**Kick-off: frame 90 gearmotors for the catalogue**

Builders of conveyors, feeders and small packing machines buy drives from our catalogue and bolt them to a machine wall. They want motor and reducer as one matched unit. We need two inline planetary gearmotors with brushless servo motors, 2,000 of each size a year.

**Ratings.** Ratio 20 for both.
- Small: 450 W from 48 V, motor at 3,000 rpm.
- Large: 750 W from 24 V, motor at 1,500 rpm.
- Continuous duty, either direction, with twice the rated torque for starting.

**Shaft load.** 2,450 N across the middle of the shaft, or 2,200 N along it. Output bearings last 10,000 hours under the radial load.

**Accuracy.** Backlash at most 12 minutes of arc. Position signal in steps of 1 degree or less at the output.

**Machine side.** Pilot 80 h7, 3 high; four 6.5 mm holes on a 100 mm circle. Shaft 20 h7, its end 40 mm from the mounting face, with a 6 mm keyway to DIN 6885 and M6 in its end.

**Motor side.** Customers also fit motors they already own, so the joint follows the standard faces:
- Frame 86: pilot 73, holes on a 69.6 mm square, plain shaft 14 x 32.
- Frame 110: pilot 95, holes on a 130 mm circle, plain shaft 19 x 45.

A motor is changed with hand tools, without opening the greased gearing. One stock of gearbox spares should serve both sizes.

**Driver.** Our stocked drivers have three phase outputs and three 5 V position inputs, 120 electrical degrees apart. They hold the load; nothing need hold with the power off.

**Size and mass**, without loose leads:
- Small: 100 mm square, 320 mm long, 7 kg.
- Large: 125 mm square, 420 mm long, 11 kg.

**Surroundings.** Indoors, 0 to 40 °C, dusty, mounted in any position.

We have the usual shop of a drives maker: machining, gear cutting, grinding, winding and assembly. Suppliers cover sheet metal, mouldings, castings, sintered parts, forgings, profiles, stampings, heat treatment, coatings and electronics.

# The design

## What the ratings ask of the gearing

Motor torque is power over speed: 450 W / 314 rad/s = 1.43 N m, and 750 W / 157 rad/s = 4.77 N m. With ratio 20 and an assumed efficiency of 92 percent, the outputs give 26 N m at 150 rpm and 88 N m at 75 rpm. Starting doubles that, so the shared gearbox must survive 176 N m. I put the radial load at the middle of the key, 23 mm in front of the flange, which is worse than the middle of the shaft.

## Choices that set the layout

| Question | Chosen | Rejected, and why |
|---|---|---|
| Stages | Two | One: in a 65 mm ring the sun's pitch diameter would be 65/19 = 3.4 mm, and 9.5 N m would shear it at about 1,200 MPa |
| Split of the ratio | 5 at the input, 4 at the output | 4 then 5: the smaller output sun raises tooth contact pressure by 9 percent |
| Output bearings | Two angular contact 7205 B, back to back | Deep groove bearings in the same seats: 17 mm apart, the front one carries 2,450 x 45.5/17 = 6,560 N and lasts about 1,100 hours |
| Screws, flange to ring | Eight M5 | Four: friction holds 131 N m against 176 |
| Motor coupling | Slit hub and clamp collar | Keyed bore: the standard motor shafts are plain |
| Large stator | Round stack in a finned housing | Plain-sided square stack: without the housing's grooves it has over 200 mm less cooling perimeter |

## Two stages in one ring

Both stages use module 0.9 and one 72-tooth ring, so a single broaching serves both. The input sun has 18 teeth and its planets 27; the output sun has 24 and its planets 24. Each stage has three planets.

At 176 N m each output pin carries 176/(3 x 0.0216) = 2,720 N, half from each mesh. Contact pressure between sun and planet is 473 x √(1,360 x 2/(16 x 21.6)) = 1,330 MPa, so these teeth are case-hardened for about 1,500. The ring's inward-curving teeth see about 770 MPa, and nitriding, good for about 1,000, is enough.

The pins stand in one plate. A second plate would support their free ends but add length. Bending is 2,720 x 8.65/98 = 240 MPa, and 16MnCr5 yields near 600, so one plate is strong enough. But the pins lean 2,720 x 8.65²/(2 x 210,000 x 491) = 0.001, or 0.016 mm across the teeth. The extra stress at the teeth's ends must be worked out, and the teeth relieved or a second plate added.

The first carrier is pressed on the second sun, whose pilot runs in a 10 mm bearing inside the output shaft. The sun's own teeth, turned down at one end, are the spline.

## Holding the output shaft

Back to back, the two bearings act as if 50 mm apart. The front one carries 2,450 x 62/50 = 3,040 N. With a catalogue rating near 15.3 kN, that is (15.3/3.04)³ = 127 million turns, or 14,000 hours at 150 rpm.

One circlip between the outer rings takes thrust both ways. A ground spacer between the inner rings sets the preload, and a picked shim fills the gap under the shaft's circlip.

Eight flange screws at 7 kN each hold 8 x 7,000 x 0.12 x 0.039 = 262 N m by friction. They have little room: 0.75 mm of metal remains outside their holes in the housing's neck. The neck is 85 mm across so that M6 washers fit behind the flange.

## Two motor shafts, one hub

The hub is bored 19 mm. A slit bush brings it down to 14 for the small motor. One M5 screw at 8.3 N m pulls with about 8.3 kN, and the collar's hinge raises this to 14.6 kN on the hub. The grip is 2 x 0.12 x 14,600 x 0.0095 = 33 N m, less what bending the slit parts takes; the large motor needs 9.5. A hole in the adapter reaches the screw, and a rubber plug closes it. Left open on the small unit, the hole would let dust reach the clamp, though not the gears, and a slim finger reach the collar, which turns at 3,000 rpm less than 25 mm inside. The small adapter tapers there, and the plug's head would stand up to 2.9 mm clear of it, so a spot face 3.5 mm deep gives the head a flat seat.

## Two motors on one pattern

Both have 12 slots, 8 poles and one coil on each tooth, with a 0.5 mm air gap. The small stack is 33 mm long, the large one 65. The estimated back EMF is 37.5 V and 18.3 V at rated speed. At 12.5 A and 43 A that gives 1.49 and 5.0 N m.

The small stack is its own housing, clamped between covers that centre in four toothless sheets at each end. The large housing is shrunk over its stack with 0.1 mm of interference. Warming both by 80 K loosens it by 100 x 80 x 11.5 x 10⁻⁶ = 0.09 mm, so hardly any grip is left when hot, and a nose on the sheets carries the torque. The last 0.008 mm is less than the rim's tolerance of 0.02, so the stack may work loose: it needs more interference or a bond.

Three Hall sensors, 120 electrical degrees apart, are to face an 8-pole ring magnet: 24 steps per motor turn, or 0.75 degrees at the output. The sensors aren't in the model yet. A finer encoder would not suit the driver's inputs.

## Materials and processes

| Pieces | Material | Process, and what it asks |
|---|---|---|
| Output housing | 6061-T6 | Forged, then turned from both sides |
| Adapters | 6061-T6 | Sawn bar, turned; only the motor end differs |
| Ring gear | 42CrMo4 | Broached right through, nitrided |
| Output shaft with carrier | 42CrMo4 | Forged in one, journals ground |
| First carrier, input hub | 42CrMo4 | Turned, broached |
| Planets, suns | 16MnCr5 | Hobbed with free run-out, hardened, fits ground |
| Planet pins | 16MnCr5 | Headed, hardened, ground; one straight diameter |
| Spacer, collar, bush, motor shafts | C45 | Turned; spacer and shafts ground |
| Rotor cores | 11SMnPb30 | Turned, reamed |
| Motor covers | A380 | Die-cast with 1 to 2 degrees of draft; fits turned |
| Finned housing | 6063-T6 | Extruded to one section, bored |
| Laminations | M400-50A | Stamped from 0.5 mm strip |
| Insulators, magnet cages | PA6-GF30 | Moulded |
| Slot liners, wedges | PET laminate | Laser-cut, folded hot |
| Hall board | FR4 | Etched, placed |

Bearings, needle cages, magnets, circlips, keys, dowels, O-rings, glands and screws are bought.

## Leads

Phase leads of 1.5 and 6 mm² and a five-core Hall cable leave through glands in the rear cover and end in keyed plugs. The Hall cable is soldered to its board, so no connector sits in the hot motor.

## Building it and changing a motor

The stator is wound and varnished, then clamped on the front cover. The magnetised rotor is lowered in between centres, which keep it off the teeth. In the gearbox, loaded pins are pressed into the carriers and the output shaft goes in with its bearings. Ring, first carrier, grease and adapter follow, and the motor comes last.

To change a motor, slacken the clamp screw through the adapter's access hole, once its rubber plug is out, and take out four screws. The sealed input bearing stays in place and keeps the grease in.

## Check against the brief

| Target | Result | Verdict |
|---|---|---|
| 450 W and 750 W, continuous | Torque is there by calculation; winding temperature in air at 40 °C, and the nylon insulators' life at it, unknown | To be tested |
| Ratio 20 | 5 x 4 | Met |
| Twice the torque at starting | Pins hold by calculation, the teeth's ends are open; the large unit's key sees 17,600/(22 x 2.5) = 320 MPa | To be worked out and tested |
| Radial load, 10,000 hours | 14,000 hours at 150 rpm, more at 75 | Met by calculation |
| 2,200 N along the shaft | 52 MPa on the shaft's circlip groove, which yields near 650 | Met by calculation |
| Backlash 12 minutes | About 10: 0.05 mm at each stage's pins | To be tested |
| Position step 1 degree | 0.75, with the sensors still to be drawn | Met once they are drawn |
| Machine and motor faces | As given; eight screw recesses interrupt the pilot's edge, the shaft is 20 h7 over 34.5 mm, and the large unit's key comes with the customer's hub | Met |
| Shared spares | All gearbox pieces but adapter and bush | Met |
| Motor change | Five screws, gearing closed | Met |
| Small: 100 square, 320 long, 7 kg | 90, 288 over the glands, 6.2 estimated | Size met; to be weighed |
| Large: 125 square, 420 long, 11 kg | 111 over the plug, 365, 9.8 estimated | Size met; to be weighed |
| Dust, any position | Sealed bearings and O-rings close the gear room; the motors' joints still need sealant | To be sealed and tested |

Trade-offs still open:
- Rated load needs about 46 V of 48 and 22 V of 24. Double torque is therefore available only below rated speed. With so little in hand, speed at rated load must be measured, and turns taken off if it falls short.
- The large unit's key is heavily loaded at its peak, so customers need a steel hub. They must be asked for one, and the key's limit under repeated starts worked out; past it, the key must be longer.
- Equal load on the three planets depends on accurate pin holes, whose tolerance has yet to be set.

design.py (build123d, millimetres) builds the pieces and their assembly, and ends with product, the parts list, where each made piece names the folder of its shop programs. Its other words: bodies: what moves as one, the first standing still; joins: how the copies of a body hold; joints: a tree, each at 0 in the pose drawn; couples: gears, screws, belts and cables; cables: drawn only; order: each copy with the way it comes from, and how far; show: about six seconds of the product at work; stands: false if it is held, hung or bolted down; mounted: what a wall, door or bench holds; yearly: how many are made in a year; spec: the ratings, loads, sizes and flows of such a product; drives: what moves each axis; tools: tool points with their payload. Part 1 of 3:

FILE: design.py
"""Two inline planetary gearmotors, frame 90, ratio 20: one with an 86 mm, one with a 110 mm brushless motor."""
import functools
import math
from collections import namedtuple
from types import SimpleNamespace

from build123d import *


# Every piece has its axis on z, which runs from the output shaft to the motor; y is up, x the far side.

# ---------------------------------------------------------------- edges, fits, screws
BREAK, LEAD, ROOT = 0.3, 0.5, 0.4  # broken edge, lead-in chamfer, radius at a shoulder
SEAT = 0.01  # the output journal over its bearings' bore (m5), a sliding seat over its ring (H6), the output shaft under its size (h7)
JOURNAL = 0.005  # a journal over the bore of a deep groove bearing (k5), whose C3 clearance outlasts this fit and a warm shaft
PRESS, SPLINE_PRESS = 0.03, 0.06  # a ground pin or shaft over its reamed hole, a key over its keyway; the spline's tips over their broached gaps
SLIP, PILOT_PLAY = 0.03, 0.07  # a spigot under its recess; a motor's pilot, which leaves the shaft to the hub
DRAFT, CORE_DRAFT = 1, 2  # die castings, outside and inside
CAST_STOCK, CAST_FILLET = 0.6, 0.6
PITCH = {3: 0.5, 4: 0.7, 5: 0.8, 6: 1, 12: 1.5, 16: 1.5, 20: 1.5}
CLEARANCE = {3: 3.2, 4: 4.5, 5: 5.5, 6: 6.6}
WASHERS = {5: ((5.3, 10, 1), (5.1, 8.8, 1.6)), 6: ((6.4, 12, 1.6), (6.1, 9.9, 1.6))}  # bore, outside, thickness: ISO 7089, DIN 7980
CAP_HEAD = {4: (7, 3), 5: (8.5, 4), 6: (10, 5)}  # ISO 4762: head diameter, key
TAP_PAST, DRILL_PAST = 2, 5  # pitches of thread and of drilled hole beyond a screw's tip
DRILL_POINT = 140

# ---------------------------------------------------------------- standard parts
Bearing = namedtuple("Bearing", "code bore outer width land edge grams")
B7205 = Bearing("7205 B-2RS", 25, 52, 15, 33.6, 1, 130)  # 40 degrees of contact; two stand back to back and bear as if 50 apart
B6205 = Bearing("6205-2RS C3", 25, 52, 15, 33.6, 1, 128)  # 13 to 28 microns of clearance, of which the hub's fit takes 10
B6204 = Bearing("6204-2RS C3", 20, 47, 14, 28.6, 1, 106)
B6202 = Bearing("6202-2RS C3", 15, 35, 11, 21.4, 0.6, 45)
B6800 = Bearing("6800-2RS C3", 10, 19, 5, 12.9, 0.3, 5.5)
OUTER_SEAT = B7205.outer - 0.02  # N7
HUB_JOURNAL, INPUT_SEAT = B6205.bore + JOURNAL, B6205.outer + SEAT  # k5 and H6: of the input bearing, only the ring that turns is tight
SHIM_D, SHIM_T, SHIM_PLAY = 35, 0.5, 0.06  # DIN 988; it is picked to fill the gap under the output shaft's circlip
SEAL_T, SEAL_SUNK, SEAL_GAP, BALL_SHARE, BALL_PLAY = 1, 0.4, 0.1, 0.28, 0.02
BORE_CLIP = SimpleNamespace(t=2, groove=55, slot=2.15, edge=4.5, lug=6.7, back=4.7, hole=2.5, gap=7.6)  # DIN 472 52 x 2
SHAFT_CLIP = SimpleNamespace(t=1.2, groove=23.9, slot=1.3, edge=2.2, lug=4.4, back=3, hole=2, gap=4.2, wide=4)  # DIN 471 25 x 1.2
WAVE = SimpleNamespace(outer=34.6, inner=29, t=0.4, high=1.7, press=0.2)  # wave washer for a 6202: its room, and how far it is drawn into the cover
CORD, CORD_GROOVE_W, CORD_GROOVE_DEPTH = 1.5, 2, 1.2  # O-rings
DOWEL_D, DOWEL_L = 4, 10  # ISO 8734
Gland = namedtuple("Gland", "thread length flats high bore")
GLAND_12, GLAND_16, GLAND_20 = Gland(12, 7, 15, 21, 7), Gland(16, 8, 19, 24, 10), Gland(20, 8, 25, 27, 13)

# ---------------------------------------------------------------- gearing
MODULE, PRESSURE_ANGLE, THINNED = 0.9, 20, 0.02  # each tooth is thinned by half the backlash of a mesh
RING_TEETH, PLANETS = 72, 3
RING_TIP_CUT = 0.3  # the ring is bored so much over its full tips, which keeps them out of the planets' root fillets
OUTPUT_STAGE = SimpleNamespace(sun=24, planet=24, face=16, plate=11)
INPUT_STAGE = SimpleNamespace(sun=18, planet=27, face=10, plate=7)
for stage in (OUTPUT_STAGE, INPUT_STAGE):
    stage.ratio = 1 + RING_TEETH / stage.sun
    stage.radius = MODULE * (stage.sun + stage.planet) / 2
RATIO, EFFICIENCY, OVERLOAD = OUTPUT_STAGE.ratio * INPUT_STAGE.ratio, 0.92, 2
PIN_D, PIN_TIP_D, PIN_LEAD, PIN_HEAD_D, PIN_HEAD_T = 10, 9.2, 1, 14, 1.2
PIN_DRILL, PIN_FLOOR, PIN_VENT = 9.8, 1.5, 4  # a pin is pressed down to the flat floor of its hole, which sets the planet's end play
NEEDLES_D, PLANET_PLAY, NEEDLE_PLAY = 13, 0.3, 0.005  # needles and teeth leave 10 minutes of arc of backlash at the output
PLANET_BORE = NEEDLES_D + 2 * NEEDLE_PLAY  # G6, the outer raceway of a needle cage to DIN 5405
WASHER_D, WASHER_T = 16, 0.5  # DIN 988

# ---------------------------------------------------------------- output housing; stations are measured from the flange's mounting face
FLANGE, FLANGE_T, FLANGE_CORNER_D = 90, 10, 120
PILOT_D, PILOT_H = 80, 3  # the usual face of frame 90: pilot 80 h7, four holes on 100
MOUNT_CIRCLE, MOUNT_HOLE = 100, 6.5
NECK_D, NECK_END, BARREL_D = 85, 26, 89
RING_Z, RING_L = 31.5, 46
FLANGE_SCREWS, FLANGE_SCREW_CIRCLE, FLANGE_SCREW_L, FLANGE_SCREW_Z = 8, 78, 35, 5.5
GEARBOX_SCREW, GEARBOX_COUNTERBORE = 5, 9
SPIGOT_D, SPIGOT_L, SPIGOT_BORE = 70, 4.5, 62
FRONT_BEARING_Z = -2
MIDDLE_CLIP_Z = FRONT_BEARING_Z + B7205.width
REAR_BEARING_Z = MIDDLE_CLIP_Z + BORE_CLIP.t
SHAFT_SHOULDER_Z = REAR_BEARING_Z + B7205.width
SHOULDER_D = 31  # behind an inner ring of 25

# ---------------------------------------------------------------- output shaft and carriers
SHAFT_D, SHAFT_OUT, SHAFT_STEP_Z = 20, 40, -5.5
SHAFT_CLIP_Z = FRONT_BEARING_Z - SHIM_T - SHAFT_CLIP.t
KEY_W, KEY_L, KEY_DEPTH, KEY_FROM_END = 6, 28, 3.5, 3  # DIN 6885 A
KEYWAY_W = KEY_W - PRESS  # P9
END_THREAD, END_THREAD_DEPTH = 6, 16
RADIAL_LOAD, AXIAL_LOAD = 2450, 2200  # newtons, rated; they move the planets 0.015 aside, and the bearings last 14,000 hours at 150 rpm
OUTPUT_PLATE_D, FIRST_CARRIER_D, CARRIER_GAP = 60, 56, 0.7
OUTPUT_STAGE.z = SHAFT_SHOULDER_Z + 1 + OUTPUT_STAGE.plate  # the face that the pins stand on
for stage in (OUTPUT_STAGE, INPUT_STAGE):
    stage.pin = stage.face + 2 * WASHER_T + PLANET_PLAY
FIRST_CARRIER_Z = OUTPUT_STAGE.z + OUTPUT_STAGE.pin + PIN_HEAD_T + CARRIER_GAP
INPUT_STAGE.z = FIRST_CARRIER_Z + INPUT_STAGE.plate
POCKET_RELIEF_D, POCKET_RELIEF = 16, 1  # under the pilot bearing
SPLINE_D, SPLINE_PLAY = 22, 0.04  # the second sun's teeth, turned down
SUN_COLLAR_D, BUTTON_D, BUTTON_H, BUTTON_GAP = 12.5, 6, 0.3, 0.5  # the button stops the first carrier's float against the input sun

# ---------------------------------------------------------------- ring gear and input side
RING_END = RING_Z + RING_L
RING_SPIGOT_D, RECESS_GAP = 72, 0.3
ADAPTER_SCREWS, ADAPTER_SCREW_CIRCLE, ADAPTER_SCREW_L, ADAPTER_SCREW_Z = 4, 80, 45, 113
SCREW_START = 22.5  # both screw circles start at this angle
DOWEL_ANGLE = 180
INPUT_BEARING_Z = 89
INPUT_SUN_Z, INPUT_SUN_FACE = INPUT_STAGE.z + BUTTON_H + BUTTON_GAP, 11.5
SUN_NECK_D, SUN_SHANK_D, SUN_SHANK_L = 13.5, 12, 15
SUN_PRESS, SUN_LEAD = 0.015, 5  # the shank's end slides in, so that the key is in the hub before the press begins
SUN_KEY = SimpleNamespace(w=4, long=12, depth=2.5, hub=1.8, from_end=1)  # DIN 6885 A
HUB_Z = INPUT_BEARING_Z - SHAFT_CLIP.slot - SHAFT_CLIP.edge
HUB_BORE, HUB_BORE_L, HUB_NECK_D = 19, 19, 22
ACCESS_Z, ACCESS_X, ACCESS_D = 114.5, 14.5, 12
COLLAR_D, COLLAR_W, COLLAR_SEAT, COLLAR_RELIEF, CLAMP_SCREW_L = 45, 13, 7.5, 5, 20
BALANCE_D, BALANCE_R, BALANCE_ANGLES = 6.5, 17, (155, 250)  # two holes in the collar balance its slit and its screw's counterbore
COLLAR_Z, HUB_END = ACCESS_Z - COLLAR_W / 2, ACCESS_Z + COLLAR_W / 2
SLIT_W, HUB_SLIT_L, CLAMP_PLAY = 1.5, 16, 0.02
BUSH_L = HUB_BORE_L
LIP_D, LIP_T, ROOM_D = 46, 2.5, 56  # behind the input bearing, and round the collar
ADAPTER_FACE_Z = 106  # where the barrel ends
NOTCH_X, NOTCH_W, NOTCH_L, NOTCH_DEPTH = -20, 8, 2.5, 5  # pry notch of the tapered adapter
BLOCK_BLEND = 8
PLUG_HEAD_D, PLUG_HEAD_T, PLUG_L, PLUG_SQUEEZE = 16, 0.8, 8, 0.4
PLUG_SUNK = 3.5  # a spot face in the tapered adapter, which falls away by 2.9 under the plug's head

# ---------------------------------------------------------------- motors; stations are measured from the motor's mounting face
SLOTS, POLES, SHEET, SLOT_OPENING, AIR_GAP = 12, 8, 0.5, 2.5, 0.5
BAND_T, GLUE_GAP = 0.3, 0.03
ROTOR_COLLAR, FLAT_DEPTH = 4, 0.8  # two flats in line on a motor's shaft clock the magnet cage and the sensor magnet
CAGE_T, CAGE_FINGER_L, CAGE_SUNK = 2.5, 10, 0.4
INSULATOR_T, INSULATOR_WALL, INSULATOR_BACK, MOULD_PLAY = 1.5, 1.2, 0.2, 0.05
PEG_D, PEG_L = 2, 2  # two pegs locate each insulator in its stack
LINER_T, WEDGE_T, FOIL_PLAY, SLOT_BACK_R = 0.25, 0.5, 0.05, 8
LINING = LINER_T + FOIL_PLAY
WINDING_LANE = SLOT_OPENING  # stays free between two coils, for a needle of 2 that lays one strand at a time
MOTOR_BEARING_Z, COVER_FLOOR_Z, RIB_T, RIB_H, RIB_IN = 3, 2, 3, 6, 1
COVER_WALL, LUG_W = 3.5, 7  # a cover's spigot is four lugs on the diagonals
POCKET_WALL, POCKET_FLOOR, CORNER_CORE_D, CORNER_CORE_IN = 2.5, 4.5, 3, 3.8  # the front flanges are cored from the mounting face
REAR_WALL, REAR_BOSS_H, BOSS_WALL, REAR_RIBS = 4.3, 16.5, 3.5, (90, 135, 180, 225)
REAR_EDGE = 0.8
REAR_BEARING_BACK = REAR_WALL + WAVE.high + B6202.width  # from the rear face to the bearing's front
SENSOR_MAGNET_D, SENSOR_MAGNET_BORE, SENSOR_MAGNET_T, SENSOR_MAGNET_BACK = 41, 19, 4, 26
BOARD_T, BOARD_INNER_R, BOARD_OUTER_R, BOARD_SPAN = 1.6, 18, 35, 100
SENSOR_R, PAD_R, BOARD_SCREW_R, BOARD_SCREW_ANGLE = 20.5, 29, 28, 38
BOARD_SCREW, BOARD_SCREW_L, POST_D = 3, 8, 6
POST_H = 17  # the board stands clear of the bearing's boss, and its sensors of their magnet even with the wave washer flat
HALL_ANGLE, POWER_ANGLE = 0, -75  # where the leads leave the rear cover
LEAD_TOOTH = -90  # the middle one of the three coils that the phases start on
SMALL = SimpleNamespace(
    name="Small", z=135, frame=86, length=89, corner=4, notch=28, notch_inner=7, notch_outer=1.5,
    adapter=FLANGE, adapter_corner_d=FLANGE_CORNER_D, flange=11, front=24, rear=28,
    pilot=73, pilot_h=2, holes=69.6 * math.sqrt(2), screw=5, screw_l=25, shaft=14, shaft_out=32,  # the face of frame 86 (NEMA 34)
    spigot=80, spigot_l=1.8, room=77, bearing=B6202,
    tie=4, tie_l=70, tie_r=43.5, tie_angle=31, tie_sunk=5, tie_counterbore=7.5,
    stack_z=26, stack=33, bore=42, tooth=5, tip=22.5, yoke=36, insulator=76.2, wall_h=5.5,
    core=35, core_bore=20, gland=GLAND_16, gland_r=30.5, lead=2.6,
    magnet_arc=32,  # for low cogging: 3.5% of the rated torque
    turns=17, strands=2, wire=0.9, link=1.8,  # 37.5 V of back EMF at rated speed
    volts=48, watts=450, rpm=3000)
LARGE = SimpleNamespace(
    name="Large", z=150, frame=110, length=148, corner=4, notch=36, notch_inner=9, notch_outer=3.5,
    adapter=110, adapter_corner_d=150, flange=12, front=17, rear=19,
    pilot=95, pilot_h=3, holes=130, screw=6, screw_l=30, shaft=19, shaft_out=45,  # the face of frame 110
    spigot=102, spigot_l=3.5, room=98, bearing=B6204,
    tie=5, tie_l=135, tie_r=56, tie_angle=32, tie_sunk=6, tie_counterbore=9,
    stack_z=36, stack=65, bore=56, tooth=7, tip=30, yoke=44, insulator=95, wall_h=7,
    core=48, core_bore=24, gland=GLAND_20, gland_r=34, lead=4.8,
    magnet_arc=31,  # for low cogging: 3.5% of the rated torque
    turns=6, strands=6, wire=1, link=2.8,  # 18.3 V of back EMF at rated speed
    volts=24, watts=750, rpm=1500)
# A stack is gauged under pressure after bonding, and sheets are added or peeled off until it is within half a sheet of its length; the counts are nominal
REGISTER_SHEETS = round((SMALL.stack_z - SMALL.front) / SHEET)  # toothless sheets at each end of the small stack
STACK_GROOVE_X, STACK_GROOVE_W, STACK_GROOVE_DEPTH = 14.5, 2.4, 1
HOUSING_L = LARGE.length - LARGE.front - LARGE.rear
HOUSING_BEVEL = 7
HOUSING_RAW_BORE, STATOR_SEAT = 98, 100  # as extruded and as bored
HOUSING_TIE_HOLE = 6  # the tie screws' holes stay as extruded, so they are wider than drilled ones
STATOR_SHRINK = 0.1  # the housing goes over the stack at 150 C, and is still tight 80 K warm
STATOR_KEY = SimpleNamespace(w=4, high=1.5, relief=6, play=0.2, angle=60)  # relief in degrees; a nose on each large sheet clocks the stack in its housing and carries its torque
FIN_GROOVES, FIN_FIRST, FIN_PITCH, FIN_GROOVE_W, FIN_GROOVE_DEPTH = 5, 12.5, 4.6, 2.6, 3
EAR_GROOVES, EAR_GROOVE_W, EAR_GROOVE_DEPTH, FIN_EDGE = (45.5, 49.5), 2, 1.5, 0.5

# ---------------------------------------------------------------- how the two lie
FAR_X, FAR_Y, FAR_TURN = -39, 152, 2
NEAR_KEY_ANGLE, FAR_KEY_ANGLE = -30, 90  # the far keyway is empty: its key goes in with the user's hub
NEAR_CLIP_ANGLE, FAR_CLIP_ANGLE = 45, -15


# ================================================================ sketches
Round, Bevel = namedtuple("Round", "size"), namedtuple("Bevel", "size")
FOOT = (Align.CENTER, Align.CENTER, Align.MIN)


def polar(r, angle):
    return r * math.cos(math.radians(angle)), r * math.sin(math.radians(angle))


def swung(points, angle):
    c, s = polar(1, angle)
    return [(p[0] * c - p[1] * s, p[0] * s + p[1] * c, *p[2:]) for p in points]


def bolt_circle(diameter, count, start):
    return [polar(diameter / 2, start + 360 * k / count) for k in range(count)]


def trace(points, closed=True):
    """The path through corners (a, b) or (a, b, Round or Bevel), as (point, radius): an arc leads to the point if the radius isn't 0, to the left if it is positive."""
    path = []
    for k, corner in enumerate(points):
        here = Vector(*corner[:2])
        if len(corner) == 2 or not closed and k in (0, len(points) - 1):
            path.append(((here.X, here.Y), 0))
            continue
        back, ahead = ((Vector(*p[:2]) - here).normalized() for p in (points[k - 1], points[(k + 1) % len(points)]))
        size, arc = corner[2].size, isinstance(corner[2], Round)
        reach = size / math.tan(math.radians(back.get_angle(ahead)) / 2) if arc else size
        start, end = here + back * reach, here + ahead * reach
        path += [((start.X, start.Y), 0), ((end.X, end.Y), math.copysign(size, ahead.cross(back).Z) if arc else 0)]
    return path


def arc_centre(a, b, radius):
    """The centre of the short arc from a to b, which turns left if the radius is positive."""
    chord = math.dist(a, b)
    off = math.copysign(math.sqrt(max(radius**2 - chord**2 / 4, 0)), radius) / chord
    return (a[0] + b[0]) / 2 - off * (b[1] - a[1]), (a[1] + b[1]) / 2 + off * (b[0] - a[0])


def arc(a, b, radius):
    centre = Vector(arc_centre(a, b, radius))
    return Edge.make_three_point_arc(a, centre + ((Vector(a) + Vector(b)) / 2 - centre).normalized() * abs(radius), b)


def outline(points, plane=Plane.XY):
    """The sketch inside those corners."""
    path = trace(points)
    edges = [arc(a, b, r) if r else Edge.make_line(a, b) for (a, _), (b, r) in zip(path[-1:] + path, path) if math.dist(a, b) > 1e-6]
    face = Face(Wire(edges))
    return plane.location * (face if face.normal_at().Z > 0 else -face)


def half_section(profile):
    """The sketch of a turned piece, from corners (diameter, z)."""
    return outline([(p[0] / 2, *p[1:]) for p in profile], Plane.XZ)


def square(side, corner):
    return [(x * side / 2, y * side / 2, Round(corner)) for x, y in ((1, -1), (1, 1), (-1, 1), (-1, -1))]


def tip_diameter(teeth):
    return MODULE * (teeth + 2)


def root_diameter(teeth):
    return MODULE * (teeth - 2.5)


def flank(teeth, low, high, thinned):
    """Points (radius, half the tooth's angle) up an involute flank between two diameters."""
    pitch, angle = MODULE * teeth / 2, math.radians(PRESSURE_ANGLE)
    base = pitch * math.cos(angle)
    start = max(low / 2, base)
    involute = lambda a: math.tan(a) - a
    half = (math.pi * MODULE / 2 - thinned) / (2 * pitch) + involute(angle)
    radii = [start + (high / 2 - start) * share for share in (0, 0.12, 0.3, 0.62, 1)]
    points = [(r, math.degrees(half - involute(math.acos(base / r)))) for r in radii]
    return [(low / 2, points[0][1])] * (low / 2 < base) + points


def toothed(teeth, low, high, thinned, z=0, start=0):
    """The sketch of a wheel's teeth between two diameters, the first at the start angle."""
    side, edges = flank(teeth, low, high, thinned), []
    for k in range(teeth):
        middle = start + 360 * k / teeth
        rising, falling = ([polar(r, middle + way * a) for r, a in side] for way in (-1, 1))
        for points in (rising, falling):
            edges += [Edge.make_three_point_arc(*points[-5:-2]), Edge.make_three_point_arc(*points[-3:])] + [Edge.make_line(*points[:2])] * (len(points) > 5)
        edges += [arc(rising[-1], falling[-1], high / 2), arc(falling[0], polar(low / 2, middle + 360 / teeth - side[0][1]), low / 2)]
    return Pos(0, 0, z) * Face(Wire(edges))


def wheel(teeth, z):
    """The teeth that the hob leaves; they reach past the blank, which gives the tips."""
    return toothed(teeth, root_diameter(teeth), tip_diameter(teeth) + 0.2, THINNED, z)


def tapped_depths(d, engaged):
    """How deep a blind hole is tapped and drilled for a screw that goes in so far."""
    return engaged + TAP_PAST * PITCH[d], engaged + DRILL_PAST * PITCH[d]


@functools.cache
def tapped_hole(d, engaged):
    """A blind tapped hole, running down -z from its mouth."""
    (thread, drilled), core = tapped_depths(d, engaged), d - PITCH[d]
    point = core / 2 / math.tan(math.radians(DRILL_POINT / 2))
    with BuildPart(mode=Mode.PRIVATE) as hole:
        revolve(half_section([(0, 0), (d, 0), (d, -thread), (core, -thread), (core, -drilled), (0, -drilled - point)]), Axis.Z)
    return hole.part


def facing_front(z):
    """The plane at a station, looking toward the output; x stays, y turns over."""
    return Plane((0, 0, z), x_dir=(1, 0, 0), z_dir=(0, 0, -1))


def turned_over(points):
    return [(x, -y, *corner) for x, y, *corner in points]


def groove(inner, outer, z, width):
    return half_section([(inner, z), (outer, z), (outer, z + width), (inner, z + width)])


# ================================================================ gearbox
FLANGE_SCREW_AT = bolt_circle(FLANGE_SCREW_CIRCLE, FLANGE_SCREWS, SCREW_START)
ADAPTER_SCREW_AT = bolt_circle(ADAPTER_SCREW_CIRCLE, ADAPTER_SCREWS, SCREW_START)
MOUNT_AT = bolt_circle(MOUNT_CIRCLE, 4, 45)
FRONT_DOWEL_AT, REAR_DOWEL_AT = polar(FLANGE_SCREW_CIRCLE / 2, DOWEL_ANGLE), polar(ADAPTER_SCREW_CIRCLE / 2, DOWEL_ANGLE)
DOWEL_DEPTH, DOWEL_ROOM, DOWEL_DRILL = DOWEL_L / 2 + 1, 0.1, DOWEL_D - 0.2
CORD_GROOVE_Z = (SPIGOT_L - CORD_GROOVE_W) / 2 - 0.1  # from the face that the spigot stands on
FLANGE_SCREW_IN = FLANGE_SCREW_Z + FLANGE_SCREW_L - RING_Z
ADAPTER_SCREW_IN = RING_END - ADAPTER_SCREW_Z + ADAPTER_SCREW_L

HOUSING_FACE = [(OUTER_SEAT, -PILOT_H, Bevel(LEAD)), (PILOT_D - SLIP / 2, -PILOT_H, Bevel(LEAD)), (PILOT_D - SLIP / 2, 0, Round(ROOT)), (FLANGE_CORNER_D, 0, Bevel(BREAK))]
HOUSING_BACK = [(FLANGE_CORNER_D, FLANGE_T, Bevel(BREAK)), (NECK_D, FLANGE_T, Round(2 * ROOT)), (NECK_D, NECK_END, Round(2 * ROOT)), (BARREL_D, NECK_END + (BARREL_D - NECK_D) / 2, Round(ROOT)),
                (BARREL_D, RING_Z, Bevel(BREAK)), (SPIGOT_D - SLIP, RING_Z, Round(ROOT)), (SPIGOT_D - SLIP, RING_Z + SPIGOT_L, Bevel(LEAD))]
HOUSING_BORE = [(SPIGOT_BORE, RING_Z + SPIGOT_L, Bevel(BREAK)), (SPIGOT_BORE, SHAFT_SHOULDER_Z, Round(ROOT)), (OUTER_SEAT, SHAFT_SHOULDER_Z, Bevel(LEAD))]


def make_output_housing():
    with BuildPart() as housing:
        revolve(half_section(HOUSING_FACE + HOUSING_BACK + HOUSING_BORE), Axis.Z)
        Box(FLANGE, FLANGE, 4 * RING_Z, mode=Mode.INTERSECT)
        revolve(groove(B7205.outer - 1, BORE_CLIP.groove, MIDDLE_CLIP_Z, BORE_CLIP.slot), Axis.Z, mode=Mode.SUBTRACT)
        revolve(groove(SPIGOT_D - 2 * CORD_GROOVE_DEPTH, SPIGOT_D + 1, RING_Z + CORD_GROOVE_Z, CORD_GROOVE_W), Axis.Z, mode=Mode.SUBTRACT)
        with Locations(*MOUNT_AT):
            Hole(MOUNT_HOLE / 2)
        with Locations(facing_front(-PILOT_H)), Locations(*turned_over(FLANGE_SCREW_AT)):
            CounterBoreHole(CLEARANCE[GEARBOX_SCREW] / 2, GEARBOX_COUNTERBORE / 2, PILOT_H + FLANGE_SCREW_Z)
        with Locations((*FRONT_DOWEL_AT, RING_Z)):
            Hole((DOWEL_D + DOWEL_ROOM) / 2, DOWEL_DEPTH)
    return housing.part


RING_TIP_D, RING_ROOT_D = MODULE * (RING_TEETH - 2) + RING_TIP_CUT, MODULE * (RING_TEETH + 2.5)
RING_GAPS = (RING_TEETH, RING_TIP_D - 0.2, RING_ROOT_D, -THINNED)
RING_OUTSIDE = [(BARREL_D, 0, Bevel(BREAK)), (BARREL_D, RING_L, Bevel(BREAK)), (RING_SPIGOT_D - SLIP, RING_L, Round(ROOT)), (RING_SPIGOT_D - SLIP, RING_L + SPIGOT_L, Bevel(LEAD))]
RING_INSIDE = [(RING_TIP_D, RING_L + SPIGOT_L, Bevel(LEAD)), (RING_TIP_D, SPIGOT_L + RECESS_GAP, Bevel(LEAD)), (SPIGOT_D, SPIGOT_L + RECESS_GAP, Round(ROOT)), (SPIGOT_D, 0, Bevel(LEAD))]


def make_ring_gear():
    with BuildPart() as ring:
        revolve(half_section(RING_OUTSIDE + RING_INSIDE), Axis.Z)
        revolve(groove(RING_SPIGOT_D - 2 * CORD_GROOVE_DEPTH, RING_SPIGOT_D + 1, RING_L + CORD_GROOVE_Z, CORD_GROOVE_W), Axis.Z, mode=Mode.SUBTRACT)
        with Locations(facing_front(0)), Locations(*turned_over(FLANGE_SCREW_AT)):
            add(tapped_hole(GEARBOX_SCREW, FLANGE_SCREW_IN), mode=Mode.SUBTRACT)
        with Locations((0, 0, RING_L)), Locations(*ADAPTER_SCREW_AT):
            add(tapped_hole(GEARBOX_SCREW, ADAPTER_SCREW_IN), mode=Mode.SUBTRACT)
        with Locations((*FRONT_DOWEL_AT, 0), (*REAR_DOWEL_AT, RING_L)):
            Hole((DOWEL_D - 2 * SEAT) / 2, DOWEL_DEPTH)
            Hole(DOWEL_DRILL / 2, DOWEL_DEPTH + 1)
        extrude(toothed(*RING_GAPS), RING_L + SPIGOT_L, (0, 0, 1), mode=Mode.SUBTRACT)
    return ring.part


def pin_places(stage):
    return bolt_circle(2 * stage.radius, PLANETS, 0)


def pin_hole(stage):
    """A reamed hole with a flat, vented floor, running down -z from its mouth."""
    depth, d = stage.plate - PIN_FLOOR, PIN_D - PRESS
    with BuildPart(mode=Mode.PRIVATE) as hole:
        revolve(half_section([(0, 0), (PIN_D + 2 * BREAK, 0), (d, -BREAK), (d, LEAD - depth), (PIN_DRILL, LEAD - depth), (PIN_DRILL, -depth), (PIN_VENT, -depth), (PIN_VENT, -stage.plate), (0, -stage.plate)]), Axis.Z)
    return hole.part


PLATE_Z = OUTPUT_STAGE.z - OUTPUT_STAGE.plate
PILOT_BEARING_Z = OUTPUT_STAGE.z - B6800.width
KEY_Z = KEY_FROM_END + KEY_L / 2 - SHAFT_OUT
SHAFT_OUTSIDE = [(SHAFT_D - SEAT, -SHAFT_OUT, Bevel(1)), (SHAFT_D - SEAT, SHAFT_STEP_Z, Round(2 * ROOT)), (B7205.bore + SEAT, SHAFT_STEP_Z, Bevel(LEAD)), (B7205.bore + SEAT, SHAFT_SHOULDER_Z, Round(2 * ROOT)),
                 (SHOULDER_D, SHAFT_SHOULDER_Z), (SHOULDER_D, PLATE_Z, Round(ROOT)), (OUTPUT_PLATE_D, PLATE_Z, Bevel(LEAD)), (OUTPUT_PLATE_D, OUTPUT_STAGE.z, Bevel(LEAD))]
SHAFT_POCKET = [(B6800.outer + SEAT, OUTPUT_STAGE.z, Bevel(LEAD)), (B6800.outer + SEAT, PILOT_BEARING_Z, Round(ROOT / 2)), (POCKET_RELIEF_D, PILOT_BEARING_Z), (POCKET_RELIEF_D, PILOT_BEARING_Z - POCKET_RELIEF)]


def make_output_shaft():
    with BuildPart() as shaft:
        revolve(half_section([(0, -SHAFT_OUT), *SHAFT_OUTSIDE, *SHAFT_POCKET, (0, PILOT_BEARING_Z - POCKET_RELIEF)]), Axis.Z)
        revolve(groove(SHAFT_CLIP.groove, B7205.bore + 1, SHAFT_CLIP_Z, SHAFT_CLIP.slot), Axis.Z, mode=Mode.SUBTRACT)
        with Locations(facing_front(-SHAFT_OUT)):
            add(tapped_hole(END_THREAD, END_THREAD_DEPTH), mode=Mode.SUBTRACT)
            CounterSinkHole(END_THREAD / 2 - 1, END_THREAD / 2 + LEAD, 2, 90)
        with BuildSketch(Plane.YZ.offset(SHAFT_D / 2 - KEY_DEPTH)):
            with Locations((0, KEY_Z)):
                SlotOverall(KEY_L, KEYWAY_W, rotation=90)
        extrude(amount=KEY_W, mode=Mode.SUBTRACT)
        with Locations((0, 0, OUTPUT_STAGE.z)), Locations(*pin_places(OUTPUT_STAGE)):
            add(pin_hole(OUTPUT_STAGE), mode=Mode.SUBTRACT)
    return shaft.part


def ring_profile(bore, outer, length, inner_edge=BREAK, outer_edge=BREAK):
    return [(bore, 0, Bevel(inner_edge)), (outer, 0, Bevel(outer_edge)), (outer, length, Bevel(outer_edge)), (bore, length, Bevel(inner_edge))]


# The spacer is ground to suit its two bearings and their circlip, for 0.01 (500 N) of preload; its width is nominal
SPACER_BORE = B7205.bore + 0.1
SPACER = [(SPACER_BORE, 0), (SHOULDER_D, 0), (SHOULDER_D, BORE_CLIP.t, Bevel(BREAK)), (SPACER_BORE, BORE_CLIP.t, Bevel(LEAD))]


def make_bearing_spacer():
    with BuildPart() as spacer:
        revolve(half_section(SPACER), Axis.Z)
    return spacer.part


def planet_blank(stage):
    return ring_profile(PLANET_BORE, tip_diameter(stage.planet), stage.face, inner_edge=LEAD, outer_edge=LEAD)


def planet(stage):
    with BuildPart() as gear:
        revolve(half_section(planet_blank(stage)), Axis.Z)
        extrude(wheel(stage.planet, 0), stage.face, (0, 0, 1), mode=Mode.INTERSECT)
    return gear.part


def make_output_planet():
    return planet(OUTPUT_STAGE)


def make_input_planet():
    return planet(INPUT_STAGE)


def pin_profile(stage):
    """The carrier's face is at z = 0."""
    tip, top = PIN_FLOOR - stage.plate, stage.pin + PIN_HEAD_T
    return [(0, tip), (PIN_TIP_D, tip), (PIN_D, tip + PIN_LEAD), (PIN_D, stage.pin), (PIN_HEAD_D, stage.pin), (PIN_HEAD_D, top, Bevel(BREAK)), (0, top)]


def planet_pin(stage):
    with BuildPart() as pin:
        revolve(half_section(pin_profile(stage)), Axis.Z)
    return pin.part


def make_output_pin():
    return planet_pin(OUTPUT_STAGE)


def make_input_pin():
    return planet_pin(INPUT_STAGE)


SUN_LENGTH = INPUT_STAGE.z - OUTPUT_STAGE.z  # the second sun's origin is the shoulder on its pilot bearing
SPLINE_Z = SUN_LENGTH - INPUT_STAGE.plate
SECOND_SUN = [(0, -B6800.width), (B6800.bore + JOURNAL, -B6800.width, Bevel(LEAD)), (B6800.bore + JOURNAL, 0, Round(ROOT / 2)), (SUN_COLLAR_D, 0), (SUN_COLLAR_D, WASHER_T, Round(ROOT / 2)),
              (tip_diameter(OUTPUT_STAGE.sun), WASHER_T, Bevel(LEAD)), (tip_diameter(OUTPUT_STAGE.sun), SPLINE_Z), (SPLINE_D + SPLINE_PRESS, SPLINE_Z, Round(ROOT / 2)), (SPLINE_D + SPLINE_PRESS, SUN_LENGTH, Bevel(LEAD)),
              (BUTTON_D + 2 * BUTTON_H, SUN_LENGTH), (BUTTON_D, SUN_LENGTH + BUTTON_H), (0, SUN_LENGTH + BUTTON_H)]


def make_second_sun():
    with BuildPart() as sun:
        revolve(half_section(SECOND_SUN), Axis.Z)
        extrude(wheel(OUTPUT_STAGE.sun, -SUN_LENGTH), 3 * SUN_LENGTH, (0, 0, 1), mode=Mode.INTERSECT)
    return sun.part


SPLINE_BORE, SPLINE_START = root_diameter(OUTPUT_STAGE.sun) + 0.65, -180 / OUTPUT_STAGE.sun
SPLINE_GAPS = (OUTPUT_STAGE.sun, SPLINE_BORE - 0.2, SPLINE_D, THINNED - SPLINE_PLAY)
FIRST_CARRIER = ring_profile(SPLINE_BORE, FIRST_CARRIER_D, INPUT_STAGE.plate, outer_edge=LEAD)


def make_first_carrier():
    with BuildPart() as carrier:
        revolve(half_section(FIRST_CARRIER), Axis.Z)
        extrude(toothed(*SPLINE_GAPS, start=SPLINE_START), INPUT_STAGE.plate, (0, 0, 1), mode=Mode.SUBTRACT)
        with Locations((0, 0, INPUT_STAGE.plate)), Locations(*pin_places(INPUT_STAGE)):
            add(pin_hole(INPUT_STAGE), mode=Mode.SUBTRACT)
    return carrier.part


SUN_SHOULDER = HUB_Z - INPUT_SUN_Z
SUN_END = SUN_SHOULDER + SUN_SHANK_L
SUN_KEY.z = SUN_END - SUN_KEY.from_end - SUN_KEY.long / 2
INPUT_SUN = [(0, 0), (tip_diameter(INPUT_STAGE.sun), 0, Bevel(LEAD)), (tip_diameter(INPUT_STAGE.sun), INPUT_SUN_FACE, Bevel(LEAD)), (SUN_NECK_D, INPUT_SUN_FACE, Round(ROOT)), (SUN_NECK_D, SUN_SHOULDER),
             (SUN_SHANK_D + SUN_PRESS, SUN_SHOULDER, Round(ROOT / 2)), (SUN_SHANK_D + SUN_PRESS, SUN_END - SUN_LEAD), (SUN_SHANK_D - SLIP, SUN_END - SUN_LEAD + LEAD),
             (SUN_SHANK_D - SLIP, SUN_END, Bevel(LEAD)), (0, SUN_END)]


def make_input_sun():
    with BuildPart() as sun:
        revolve(half_section(INPUT_SUN), Axis.Z)
        extrude(wheel(INPUT_STAGE.sun, 0), SUN_SHOULDER + SUN_SHANK_L, (0, 0, 1), mode=Mode.INTERSECT)
        with BuildSketch(Plane.YZ.offset(SUN_SHANK_D / 2 - SUN_KEY.depth)):
            with Locations((0, SUN_KEY.z)):
                SlotOverall(SUN_KEY.long, SUN_KEY.w - PRESS, rotation=90)
        extrude(amount=SUN_KEY.w, mode=Mode.SUBTRACT)
    return sun.part


HUB_L, HUB_SHOULDER, HUB_NECK_Z = HUB_END - HUB_Z, INPUT_BEARING_Z + B6205.width - HUB_Z, COLLAR_Z - HUB_Z
HUB_OUTSIDE = [(HUB_JOURNAL, 0, Bevel(LEAD)), (HUB_JOURNAL, HUB_SHOULDER, Round(ROOT)), (SHOULDER_D, HUB_SHOULDER, Bevel(BREAK)), (SHOULDER_D, HUB_NECK_Z, Bevel(BREAK)),
               (HUB_NECK_D - CLAMP_PLAY, HUB_NECK_Z, Round(ROOT)), (HUB_NECK_D - CLAMP_PLAY, HUB_L, Bevel(BREAK))]
HUB_INSIDE = [(HUB_BORE, HUB_L, Bevel(LEAD)), (HUB_BORE, HUB_L - HUB_BORE_L, Round(ROOT)), (SUN_SHANK_D, HUB_L - HUB_BORE_L), (SUN_SHANK_D, 0, Bevel(BREAK))]
HUB_GROOVE_Z = INPUT_BEARING_Z - SHAFT_CLIP.slot - HUB_Z


def make_input_hub():
    with BuildPart() as hub:
        revolve(half_section(HUB_OUTSIDE + HUB_INSIDE), Axis.Z)
        revolve(groove(SHAFT_CLIP.groove, B6205.bore + 1, HUB_GROOVE_Z, SHAFT_CLIP.slot), Axis.Z, mode=Mode.SUBTRACT)
        Box(SUN_SHANK_D / 2 + SUN_KEY.hub, SUN_KEY.w, HUB_L, align=(Align.MIN, Align.CENTER, Align.MIN), mode=Mode.SUBTRACT)
        with Locations((0, 0, HUB_L - HUB_SLIT_L)):
            Box(2 * SHOULDER_D, SLIT_W, HUB_L, align=FOOT, mode=Mode.SUBTRACT)
    return hub.part


COLLAR = ring_profile(HUB_NECK_D, COLLAR_D, COLLAR_W, LEAD, LEAD)
BALANCE_AT = [polar(BALANCE_R, angle) for angle in BALANCE_ANGLES]


def make_clamp_collar():
    with BuildPart() as collar:
        revolve(half_section(COLLAR), Axis.Z)
        with Locations((-HUB_NECK_D / 2 - COLLAR_RELIEF, 0, 0)):
            Box(COLLAR_D, SLIT_W, COLLAR_W, align=(Align.MIN, Align.CENTER, Align.MIN), mode=Mode.SUBTRACT)
        with Locations(Plane((ACCESS_X, COLLAR_D / 2, COLLAR_W / 2), z_dir=(0, 1, 0))):
            Hole(GEARBOX_SCREW / 2)
            CounterBoreHole(CLEARANCE[GEARBOX_SCREW] / 2, GEARBOX_COUNTERBORE / 2, COLLAR_D / 2 - COLLAR_SEAT, COLLAR_D / 2)
        with Locations(*BALANCE_AT):
            Hole(BALANCE_D / 2)
    return collar.part


BUSH = ring_profile(SMALL.shaft, HUB_BORE - CLAMP_PLAY, BUSH_L, LEAD, LEAD)


def make_reducing_bush():
    with BuildPart() as bush:
        revolve(half_section(BUSH), Axis.Z)
        Box(HUB_BORE, SLIT_W, BUSH_L, align=(Align.MIN, Align.CENTER, Align.MIN), mode=Mode.SUBTRACT)
    return bush.part


ADAPTER_BARREL = ADAPTER_FACE_Z - RING_END  # an adapter's origin is its face on the ring gear
ADAPTER_SEAT = INPUT_BEARING_Z + B6205.width - RING_END
ADAPTER_GROOVE_Z = INPUT_BEARING_Z - BORE_CLIP.slot - RING_END
ADAPTER_FRONT_BORE = [(LIP_D, ADAPTER_SEAT, Bevel(BREAK)), (INPUT_SEAT, ADAPTER_SEAT, Round(ROOT)), (INPUT_SEAT, SPIGOT_L + RECESS_GAP, Bevel(LEAD)),
                      (RING_SPIGOT_D, SPIGOT_L + RECESS_GAP, Round(ROOT)), (RING_SPIGOT_D, 0, Bevel(LEAD))]


def adapter_outside(m):
    length, rim = m.z - RING_END, m.adapter_corner_d
    taper = [(BARREL_D, ADAPTER_BARREL), (rim, ADAPTER_BARREL + (rim - BARREL_D) / 2)]
    block = [(BARREL_D, ADAPTER_BARREL, Round(BLOCK_BLEND)), (rim, ADAPTER_BARREL, Bevel(BREAK))]
    return [(BARREL_D, 0, Bevel(BREAK)), *(taper if m is SMALL else block), (rim, length, Bevel(BREAK))]


def adapter_rear_bore(m):
    length, floor = m.z - RING_END, m.z - RING_END - m.pilot_h - 1
    return [(m.pilot, length, Bevel(LEAD)), (m.pilot, floor, Round(ROOT)), (ROOM_D, floor, Bevel(LEAD)), (ROOM_D, ADAPTER_SEAT + LIP_T, Round(2 * ROOT)), (LIP_D, ADAPTER_SEAT + LIP_T)]


def motor_holes(m):
    return bolt_circle(m.holes, 4, 45)


def screw_seat(m):
    """Where the heads of a motor's screws bear: behind its flange and two washers."""
    return m.flange + sum(washer[2] for washer in WASHERS[m.screw])


def plug_seat(m):
    """How far above the axis the access plug's head bears."""
    return m.adapter / 2 - PLUG_SUNK * (m is SMALL)


def adapter(m):
    length = m.z - RING_END
    with BuildPart() as body:
        revolve(half_section(adapter_outside(m) + adapter_rear_bore(m) + ADAPTER_FRONT_BORE), Axis.Z)
        Box(m.adapter, m.adapter, length, align=FOOT, mode=Mode.INTERSECT)
        revolve(groove(B6205.outer - 1, BORE_CLIP.groove, ADAPTER_GROOVE_Z, BORE_CLIP.slot), Axis.Z, mode=Mode.SUBTRACT)
        with Locations((0, 0, length)):
            with Locations(*ADAPTER_SCREW_AT):
                CounterBoreHole(CLEARANCE[GEARBOX_SCREW] / 2, GEARBOX_COUNTERBORE / 2, m.z - ADAPTER_SCREW_Z)
            with Locations(*motor_holes(m)):
                add(tapped_hole(m.screw, m.screw_l - screw_seat(m)), mode=Mode.SUBTRACT)
        with Locations(REAR_DOWEL_AT):
            Hole((DOWEL_D + DOWEL_ROOM) / 2, DOWEL_DEPTH)
        with Locations(Plane((ACCESS_X, plug_seat(m), ACCESS_Z - RING_END), z_dir=(0, 1, 0))):
            CounterSinkHole(ACCESS_D / 2, ACCESS_D / 2 + BREAK, plug_seat(m) - ROOM_D / 4, 90)
            if m is SMALL:
                Cylinder(PLUG_HEAD_D / 2 + BREAK, PLUG_SUNK + 1, align=FOOT, mode=Mode.SUBTRACT)
        if m is SMALL:
            with Locations((NOTCH_X, m.adapter / 2, length)):
                Box(NOTCH_W, 2 * NOTCH_DEPTH, 2 * NOTCH_L, mode=Mode.SUBTRACT)
    return body.part


def make_tapered_adapter():
    return adapter(SMALL)


def make_block_adapter():
    return adapter(LARGE)


# ================================================================ motors
def notched(m, inset=0):
    """A motor's section: the square frame with its corners notched for the mounting screws."""
    edge, notch = m.frame / 2 - inset, m.notch - inset
    corner = [(edge, notch, Round(m.notch_outer - inset)), (notch, notch, Round(m.notch_inner + inset)), (notch, edge, Round(m.notch_outer - inset))]
    return [p for k in range(4) for p in swung(corner, 90 * k)]


def tie_places(m):
    """Four of the eight ears take a tie screw."""
    return bolt_circle(2 * m.tie_r, 4, m.tie_angle)


def lean(height, angle=CORE_DRAFT):
    """What draft takes off a diameter over a height."""
    return 2 * height * math.tan(math.radians(angle))


def hollow(m):
    """The room in a cover at its mouth: it follows the notched frame, goes round the tie screws' bosses and leaves a land under each lug."""
    side, notch, across, soft = m.frame / 2 - COVER_WALL, m.notch - COVER_WALL, m.room / math.sqrt(2), Round(1.5)
    (x, y), boss = polar(m.tie_r, m.tie_angle), m.tie + LEAD
    quarter = [(side, y - boss, soft), (x - boss, y - boss, Round(boss)), (x - boss, notch, soft), (across - notch, notch, soft), (notch, across - notch, soft), (notch, side, soft)]
    return [p for k in range(4) for p in swung(quarter, 90 * k)]


def flange_pocket(m):
    """The cored pocket under a corner of a front flange, round the boss of its mounting screw."""
    near, far, soft = m.notch - COVER_WALL + POCKET_WALL, m.frame / 2 - POCKET_WALL, Round(1.2)
    boss, across = m.holes / math.sqrt(8) - m.screw, (m.room + 2 * POCKET_WALL) / math.sqrt(2)
    return [(far, near, soft), (far, boss, soft), (boss, boss, Round(m.screw)), (boss, far, soft), (near, far, soft), (near, across - near, soft), (across - near, near, soft)]


def drafted_room(corners, plane, depth):
    """What a die's core leaves free, from its mouth on a plane."""
    with BuildPart(mode=Mode.PRIVATE) as room:
        extrude(outline(corners, plane), depth, taper=CORE_DRAFT)
        fillet(room.faces().sort_by(Axis(plane.origin, plane.z_dir))[-1].edges(), CAST_FILLET)
    return room.part


def core_pin(d, depth):
    """A cored hole, running up z from its mouth."""
    with BuildPart(mode=Mode.PRIVATE) as pin:
        revolve(half_section([(0, 0), (d, 0), (d - lean(depth), depth, Round(CAST_FILLET)), (0, depth)]), Axis.Z)
    return pin.part


def lugs(m, z, way):
    """The four lugs of a cover's spigot as cast, standing on the joint face at z."""
    with BuildPart(mode=Mode.PRIVATE) as spigot:
        revolve(half_section([(0, z), (m.spigot + 3 * CAST_STOCK, z), (m.spigot + 2 * CAST_STOCK, z + way * m.spigot_l), (0, z + way * m.spigot_l)]), Axis.Z)
        with BuildSketch(Plane.XY.offset(z) if way > 0 else facing_front(z)):
            with PolarLocations(0, 2, 45, 180):
                Rectangle(2 * m.frame, LUG_W)
        extrude(amount=m.spigot_l, taper=CORE_DRAFT, mode=Mode.INTERSECT)
    return spigot.part


def rib_span(m, boss):
    """The middle and the length of a cover's rib, which runs from inside the bearing's boss into the wall."""
    inner, outer = boss / 2 - RIB_IN, (m.frame - COVER_WALL) / 2
    return (inner + outer) / 2, outer - inner


def front_casting(m):
    """The front cover as cast. The die parts at z = -CAST_STOCK, just below the mounting face."""
    s, b, floor, blend = CAST_STOCK, m.bearing, COVER_FLOOR_Z, Round(CAST_FILLET)
    top, boss_top, boss, rest = m.front + m.spigot_l + s, MOTOR_BEARING_Z + b.width + 1, b.outer + 2 * BOSS_WALL, MOTOR_BEARING_Z + s
    ring, pocket = m.pilot - 2 * COVER_WALL, m.flange - POCKET_FLOOR + s
    rib_r, rib_l = rib_span(m, boss)
    with BuildPart() as cover:
        extrude(outline(square(m.frame, m.corner), Plane.XY.offset(-s)), m.flange + s, (0, 0, 1), taper=DRAFT)
        extrude(outline(notched(m, lean(m.flange + s, DRAFT) / 2), Plane.XY.offset(m.flange)), m.front - m.flange + s, (0, 0, 1), taper=DRAFT)
        add(lugs(m, m.front + s, 1))
        revolve(half_section([(ring, -s), (ring + s, -m.pilot_h - s), (m.pilot + 2 * s, -m.pilot_h - s), (m.pilot + 3 * s, -s)]), Axis.Z)
        add(drafted_room(turned_over(hollow(m)), facing_front(top), top - floor), mode=Mode.SUBTRACT)
        revolve(half_section([(b.outer - 8, floor - 1), (b.outer - 8, floor), (b.outer - 6, floor, blend), (b.outer - 5.5, rest), (b.outer - 2 * s - lean(boss_top - rest), rest, blend), (b.outer - 2 * s, boss_top),
                              (boss, boss_top, blend), (boss + lean(boss_top, DRAFT), floor, blend), (boss + 3, floor), (boss + 3, floor - 1)]), Axis.Z)
        with BuildSketch(Plane.XY.offset(floor - 1)):
            with PolarLocations(rib_r, 4):
                Rectangle(rib_l, RIB_T)
        extrude(amount=RIB_H + 1, taper=CORE_DRAFT)
        with PolarLocations(0, 4):
            add(drafted_room(flange_pocket(m), Plane.XY.offset(-s), pocket), mode=Mode.SUBTRACT)
        with Locations((0, 0, -s)):
            with Locations(*bolt_circle((m.frame - 2 * CORNER_CORE_IN) * math.sqrt(2), 4, 45)):
                add(core_pin(CORNER_CORE_D, pocket), mode=Mode.SUBTRACT)
            with Locations(*motor_holes(m)):
                add(core_pin(CLEARANCE[m.screw] - s, m.flange - 1), mode=Mode.SUBTRACT)
            with Locations(*tie_places(m)):
                add(core_pin(m.tie + 1.5, m.front - 2 * m.tie), mode=Mode.SUBTRACT)
        with Locations(facing_front(m.front + s)), Locations(*turned_over(tie_places(m))):
            add(core_pin(m.tie - PITCH[m.tie] - s / 2, 1.6 * m.tie), mode=Mode.SUBTRACT)
    return cover.part


def front_cover_face(m):
    return [(m.bearing.bore + 1, -m.pilot_h), (m.pilot - PILOT_PLAY, -m.pilot_h, Bevel(LEAD)), (m.pilot - PILOT_PLAY, 0, Round(ROOT)), (1.5 * m.frame, 0)]


def front_cover_spigot(m):
    return [(1.5 * m.frame, m.front), (m.spigot - SLIP, m.front, Round(ROOT / 2)), (m.spigot - SLIP, m.front + m.spigot_l, Bevel(BREAK)), (m.room - 2, m.front + m.spigot_l)]


def front_cover_seat(m):
    b = m.bearing
    mouth = MOTOR_BEARING_Z + b.width + 1
    return [(b.outer + 2 * LEAD, mouth), (b.outer, mouth - LEAD), (b.outer, MOTOR_BEARING_Z, Round(ROOT)), (b.bore + 1, MOTOR_BEARING_Z)]


def front_cover(m):
    seat = front_cover_seat(m)
    with BuildPart() as cover:
        add(front_casting(m))
        revolve(half_section([*front_cover_face(m), *front_cover_spigot(m), (seat[0][0], m.front + m.spigot_l), *seat]), Axis.Z, mode=Mode.INTERSECT)
        with Locations(*motor_holes(m)):
            Hole(CLEARANCE[m.screw] / 2)
        with Locations(*tie_places(m)):
            Hole(m.tie / 2)
    return cover.part


def make_small_front_cover():
    return front_cover(SMALL)


def make_large_front_cover():
    return front_cover(LARGE)


BOARD_SCREW_AT = [polar(BOARD_SCREW_R, way * BOARD_SCREW_ANGLE) for way in (-1, 1)]
POST_AT = swung(BOARD_SCREW_AT, HALL_ANGLE)


def glands(m):
    """Each gland of a rear cover with its place: the Hall cable's, then the phase leads'."""
    return [(GLAND_12, polar(PAD_R, HALL_ANGLE)), (m.gland, polar(m.gland_r, POWER_ANGLE))]


def rear_casting(m):
    """The rear cover as cast; its origin is the rear face. The die parts just in front of the joint face."""
    s, b, blend = CAST_STOCK, B6202, Round(CAST_FILLET)
    rim, top, boss = -m.rear - s, -m.rear - m.spigot_l - s, b.outer + 2 * BOSS_WALL
    floor, depth, post = -REAR_WALL, REAR_BOSS_H - REAR_WALL, POST_H - REAR_WALL
    rib_r, rib_l = rib_span(m, boss)
    with BuildPart() as cover:
        extrude(outline(notched(m), Plane.XY.offset(rim)), -rim, (0, 0, 1), taper=DRAFT)
        fillet(cover.faces().sort_by(Axis.Z)[-1].edges(), REAR_EDGE)
        add(lugs(m, rim, -1))
        add(drafted_room(hollow(m), Plane.XY.offset(top), floor - top), mode=Mode.SUBTRACT)
        revolve(half_section([(0, floor + 2), (0, floor - s), (b.outer - 2 * s - lean(depth), floor - s, blend), (b.outer - 2 * s, -REAR_BOSS_H), (boss, -REAR_BOSS_H, blend),
                              (boss + lean(depth, DRAFT), floor, blend), (boss + 3, floor), (boss + 3, floor + 2)]), Axis.Z)
        revolve(half_section([(0, floor + 1), (b.outer - 8, floor + 1, blend), (b.outer - 7.5, floor - s), (0, floor - s)]), Axis.Z, mode=Mode.SUBTRACT)
        with Locations(facing_front(floor + 1)), Locations(*turned_over(POST_AT)):
            Cone((POST_D + lean(post + 1, DRAFT)) / 2, POST_D / 2, post + 1, align=FOOT)
        with BuildSketch(facing_front(floor + 1)):
            with Locations(*[Rot(Z=-angle) for angle in REAR_RIBS]), Locations((rib_r, 0)):
                Rectangle(rib_l, RIB_T)
        extrude(amount=RIB_H + 1, taper=CORE_DRAFT)
        with Locations((0, 0, rim)), Locations(*tie_places(m)):
            add(core_pin(m.tie + 1.5, min(3.5 * (m.tie + 1.5), -rim - m.tie_sunk - 2)), mode=Mode.SUBTRACT)
        with Locations(facing_front(0)), Locations(*turned_over(tie_places(m))):
            add(core_pin(m.tie_counterbore - s, m.tie_sunk - s), mode=Mode.SUBTRACT)
    return cover.part


def rear_cover_spigot(m):
    return [(1.5 * m.frame, -m.rear), (m.spigot - SLIP, -m.rear, Round(ROOT / 2)), (m.spigot - SLIP, -m.rear - m.spigot_l, Bevel(BREAK)), (m.room - 2, -m.rear - m.spigot_l)]

REAR_COVER_SEAT = [(B6202.outer + 2 * LEAD, -REAR_BOSS_H), (B6202.outer + SEAT, LEAD - REAR_BOSS_H), (B6202.outer + SEAT, -REAR_WALL, Round(ROOT / 2)), (B6202.outer - 9, -REAR_WALL)]


def rear_cover(m):
    front = -m.rear - m.spigot_l
    with BuildPart() as cover:
        add(rear_casting(m))
        revolve(half_section([(0, 1), (1.5 * m.frame, 1), *rear_cover_spigot(m), (REAR_COVER_SEAT[0][0], front), *REAR_COVER_SEAT, (0, -REAR_WALL)]), Axis.Z, mode=Mode.INTERSECT)
        with Locations(*tie_places(m)):
            CounterBoreHole(CLEARANCE[m.tie] / 2, m.tie_counterbore / 2, m.tie_sunk)
        for gland, place in glands(m):
            with Locations(place):
                Hole(gland.thread / 2, REAR_WALL + 2)
        with Locations(facing_front(-POST_H)), Locations(*turned_over(POST_AT)):
            add(tapped_hole(BOARD_SCREW, BOARD_SCREW_L - BOARD_T), mode=Mode.SUBTRACT)
    return cover.part


def make_small_rear_cover():
    return rear_cover(SMALL)


def make_large_rear_cover():
    return rear_cover(LARGE)


def finned():
    """The extrusion's section: one eighth, from the middle of a side to the middle of a corner, mirrored and repeated."""
    edge, notch, soft = LARGE.frame / 2, LARGE.notch, Round(FIN_EDGE)
    eighth = []
    for k in range(FIN_GROOVES):
        a, b = (FIN_FIRST + k * FIN_PITCH + way * FIN_GROOVE_W / 2 for way in (-1, 1))
        eighth += [(edge, a, soft), (edge - FIN_GROOVE_DEPTH, a, soft), (edge - FIN_GROOVE_DEPTH, b, soft), (edge, b, soft)]
    eighth.append((edge, notch, Round(LARGE.notch_outer / 2)))
    for middle in reversed(EAR_GROOVES):
        a, b = middle + EAR_GROOVE_W / 2, middle - EAR_GROOVE_W / 2
        eighth += [(a, notch, soft), (a, notch - EAR_GROOVE_DEPTH, soft), (b, notch - EAR_GROOVE_DEPTH, soft), (b, notch, soft)]
    eighth.append((notch + HOUSING_BEVEL, notch, Round(1)))
    quarter = eighth + [(y, x, corner) for x, y, corner in reversed(eighth)]
    return [p for k in range(4) for p in swung(quarter, 90 * k)]


HOUSING_SHOULDER, HOUSING_RECESS = LARGE.stack_z - LARGE.front, LARGE.spigot_l + LEAD
HOUSING_FRONT_BORE = [(LARGE.spigot + 2 * LEAD, 0), (LARGE.spigot, LEAD), (LARGE.spigot, HOUSING_RECESS, Round(ROOT)), (HOUSING_RAW_BORE - 1, HOUSING_RECESS)]
HOUSING_REAR_BORE = [(LARGE.spigot + 2 * LEAD, HOUSING_L), (LARGE.spigot, HOUSING_L - LEAD), (LARGE.spigot, HOUSING_L - HOUSING_RECESS), (STATOR_SEAT, HOUSING_L - HOUSING_RECESS - 1),
                     (STATOR_SEAT, HOUSING_SHOULDER), (HOUSING_RAW_BORE - 1, HOUSING_SHOULDER)]


def stator_key(inner, outer, width):
    """The corners of a key or keyway between two radii, behind a tooth."""
    soft = Round(SHEET / 2)
    return swung([(inner, -width / 2, soft), (outer, -width / 2, soft), (outer, width / 2, soft), (inner, width / 2, soft)], STATOR_KEY.angle)


HOUSING_KEYWAY = stator_key(HOUSING_RAW_BORE / 2 - 1, STATOR_SEAT / 2 + STATOR_KEY.high + BREAK, STATOR_KEY.w + STATOR_KEY.play)


def make_finned_housing():
    with BuildPart() as housing:
        extrude(outline(finned()), HOUSING_L, (0, 0, 1))
        Hole(HOUSING_RAW_BORE / 2)
        extrude(outline(HOUSING_KEYWAY), HOUSING_L, (0, 0, 1), mode=Mode.SUBTRACT)
        revolve(half_section([(0, 0), *HOUSING_FRONT_BORE, *reversed(HOUSING_REAR_BORE), (0, HOUSING_L)]), Axis.Z, mode=Mode.SUBTRACT)
        with Locations(*tie_places(LARGE)):
            Hole(HOUSING_TIE_HOLE / 2)
    return housing.part


HALF_SLOT = 180 / SLOTS


def slot_side(m, lining=0):
    """Half a slot, beside the tooth on x: from the opening under the tooth's tip, along its flank, to the slot's middle at the yoke."""
    slope, back = math.tan(math.radians(HALF_SLOT)), SLOT_OPENING / 2 / math.cos(math.radians(HALF_SLOT))
    tip, side, yoke = m.tip + lining, m.tooth / 2 + lining, m.yoke - lining
    return [(tip, tip * slope - back), (tip, side), (yoke, side), (yoke, yoke * slope)]


def both_sides(side):
    """A slot's side and its mirror image, about the slot's middle on x."""
    half = swung(side, -HALF_SLOT)
    return half + [(p[0], -p[1], *p[2:]) for p in reversed(half[:-1])]


def slot_wall(m, lining=0, radius=SHEET / 2):
    """A slot's wall from one tooth's tip round to the next one's, with its corners rounded."""
    lip, neck, foot, back = slot_side(m, lining)
    return both_sides([lip, (*neck, Round(radius)), (*foot, Round(radius)), (*back, Round(SLOT_BACK_R - lining))])


def punched_slot(m):
    mouth = m.bore / 2 - 2
    return [(mouth, -SLOT_OPENING / 2), *slot_wall(m), (mouth, SLOT_OPENING / 2)]


def peg_places(m):
    return bolt_circle(m.insulator - PEG_D - 2 * BREAK, 2, 0)


def slot_pattern():
    return PolarLocations(0, SLOTS, HALF_SLOT)


def small_stack_outline():
    """The frame's section, with two grooves in each side."""
    edge, soft = SMALL.frame / 2, Round(SHEET)
    top = [p for x in (STACK_GROOVE_X, -STACK_GROOVE_X) for p in ((x + STACK_GROOVE_W / 2, edge, soft), (x, edge - STACK_GROOVE_DEPTH, soft), (x - STACK_GROOVE_W / 2, edge, soft))]
    return [p for k in range(4) for p in swung(notched(SMALL)[:3] + top, 90 * k)]


LARGE_STACK_D, PEG_HOLE = STATOR_SEAT + STATOR_SHRINK, PEG_D + 2 * MOULD_PLAY


def large_stack_outline():
    """The round rim in four arcs, and its key on a short flat, which keeps the key's root clear of the keyway's edges."""
    r, start = LARGE_STACK_D / 2, STATOR_KEY.relief
    step = (360 - 2 * start) / 4
    arcs = [(*polar(r / math.cos(math.radians(step / 2)), start + (k + 0.5) * step), Round(r)) for k in range(4)]
    return stator_key(polar(r, start)[0], STATOR_SEAT / 2 + STATOR_KEY.high, STATOR_KEY.w) + swung([polar(r, start), *arcs, polar(r, -start)], STATOR_KEY.angle)
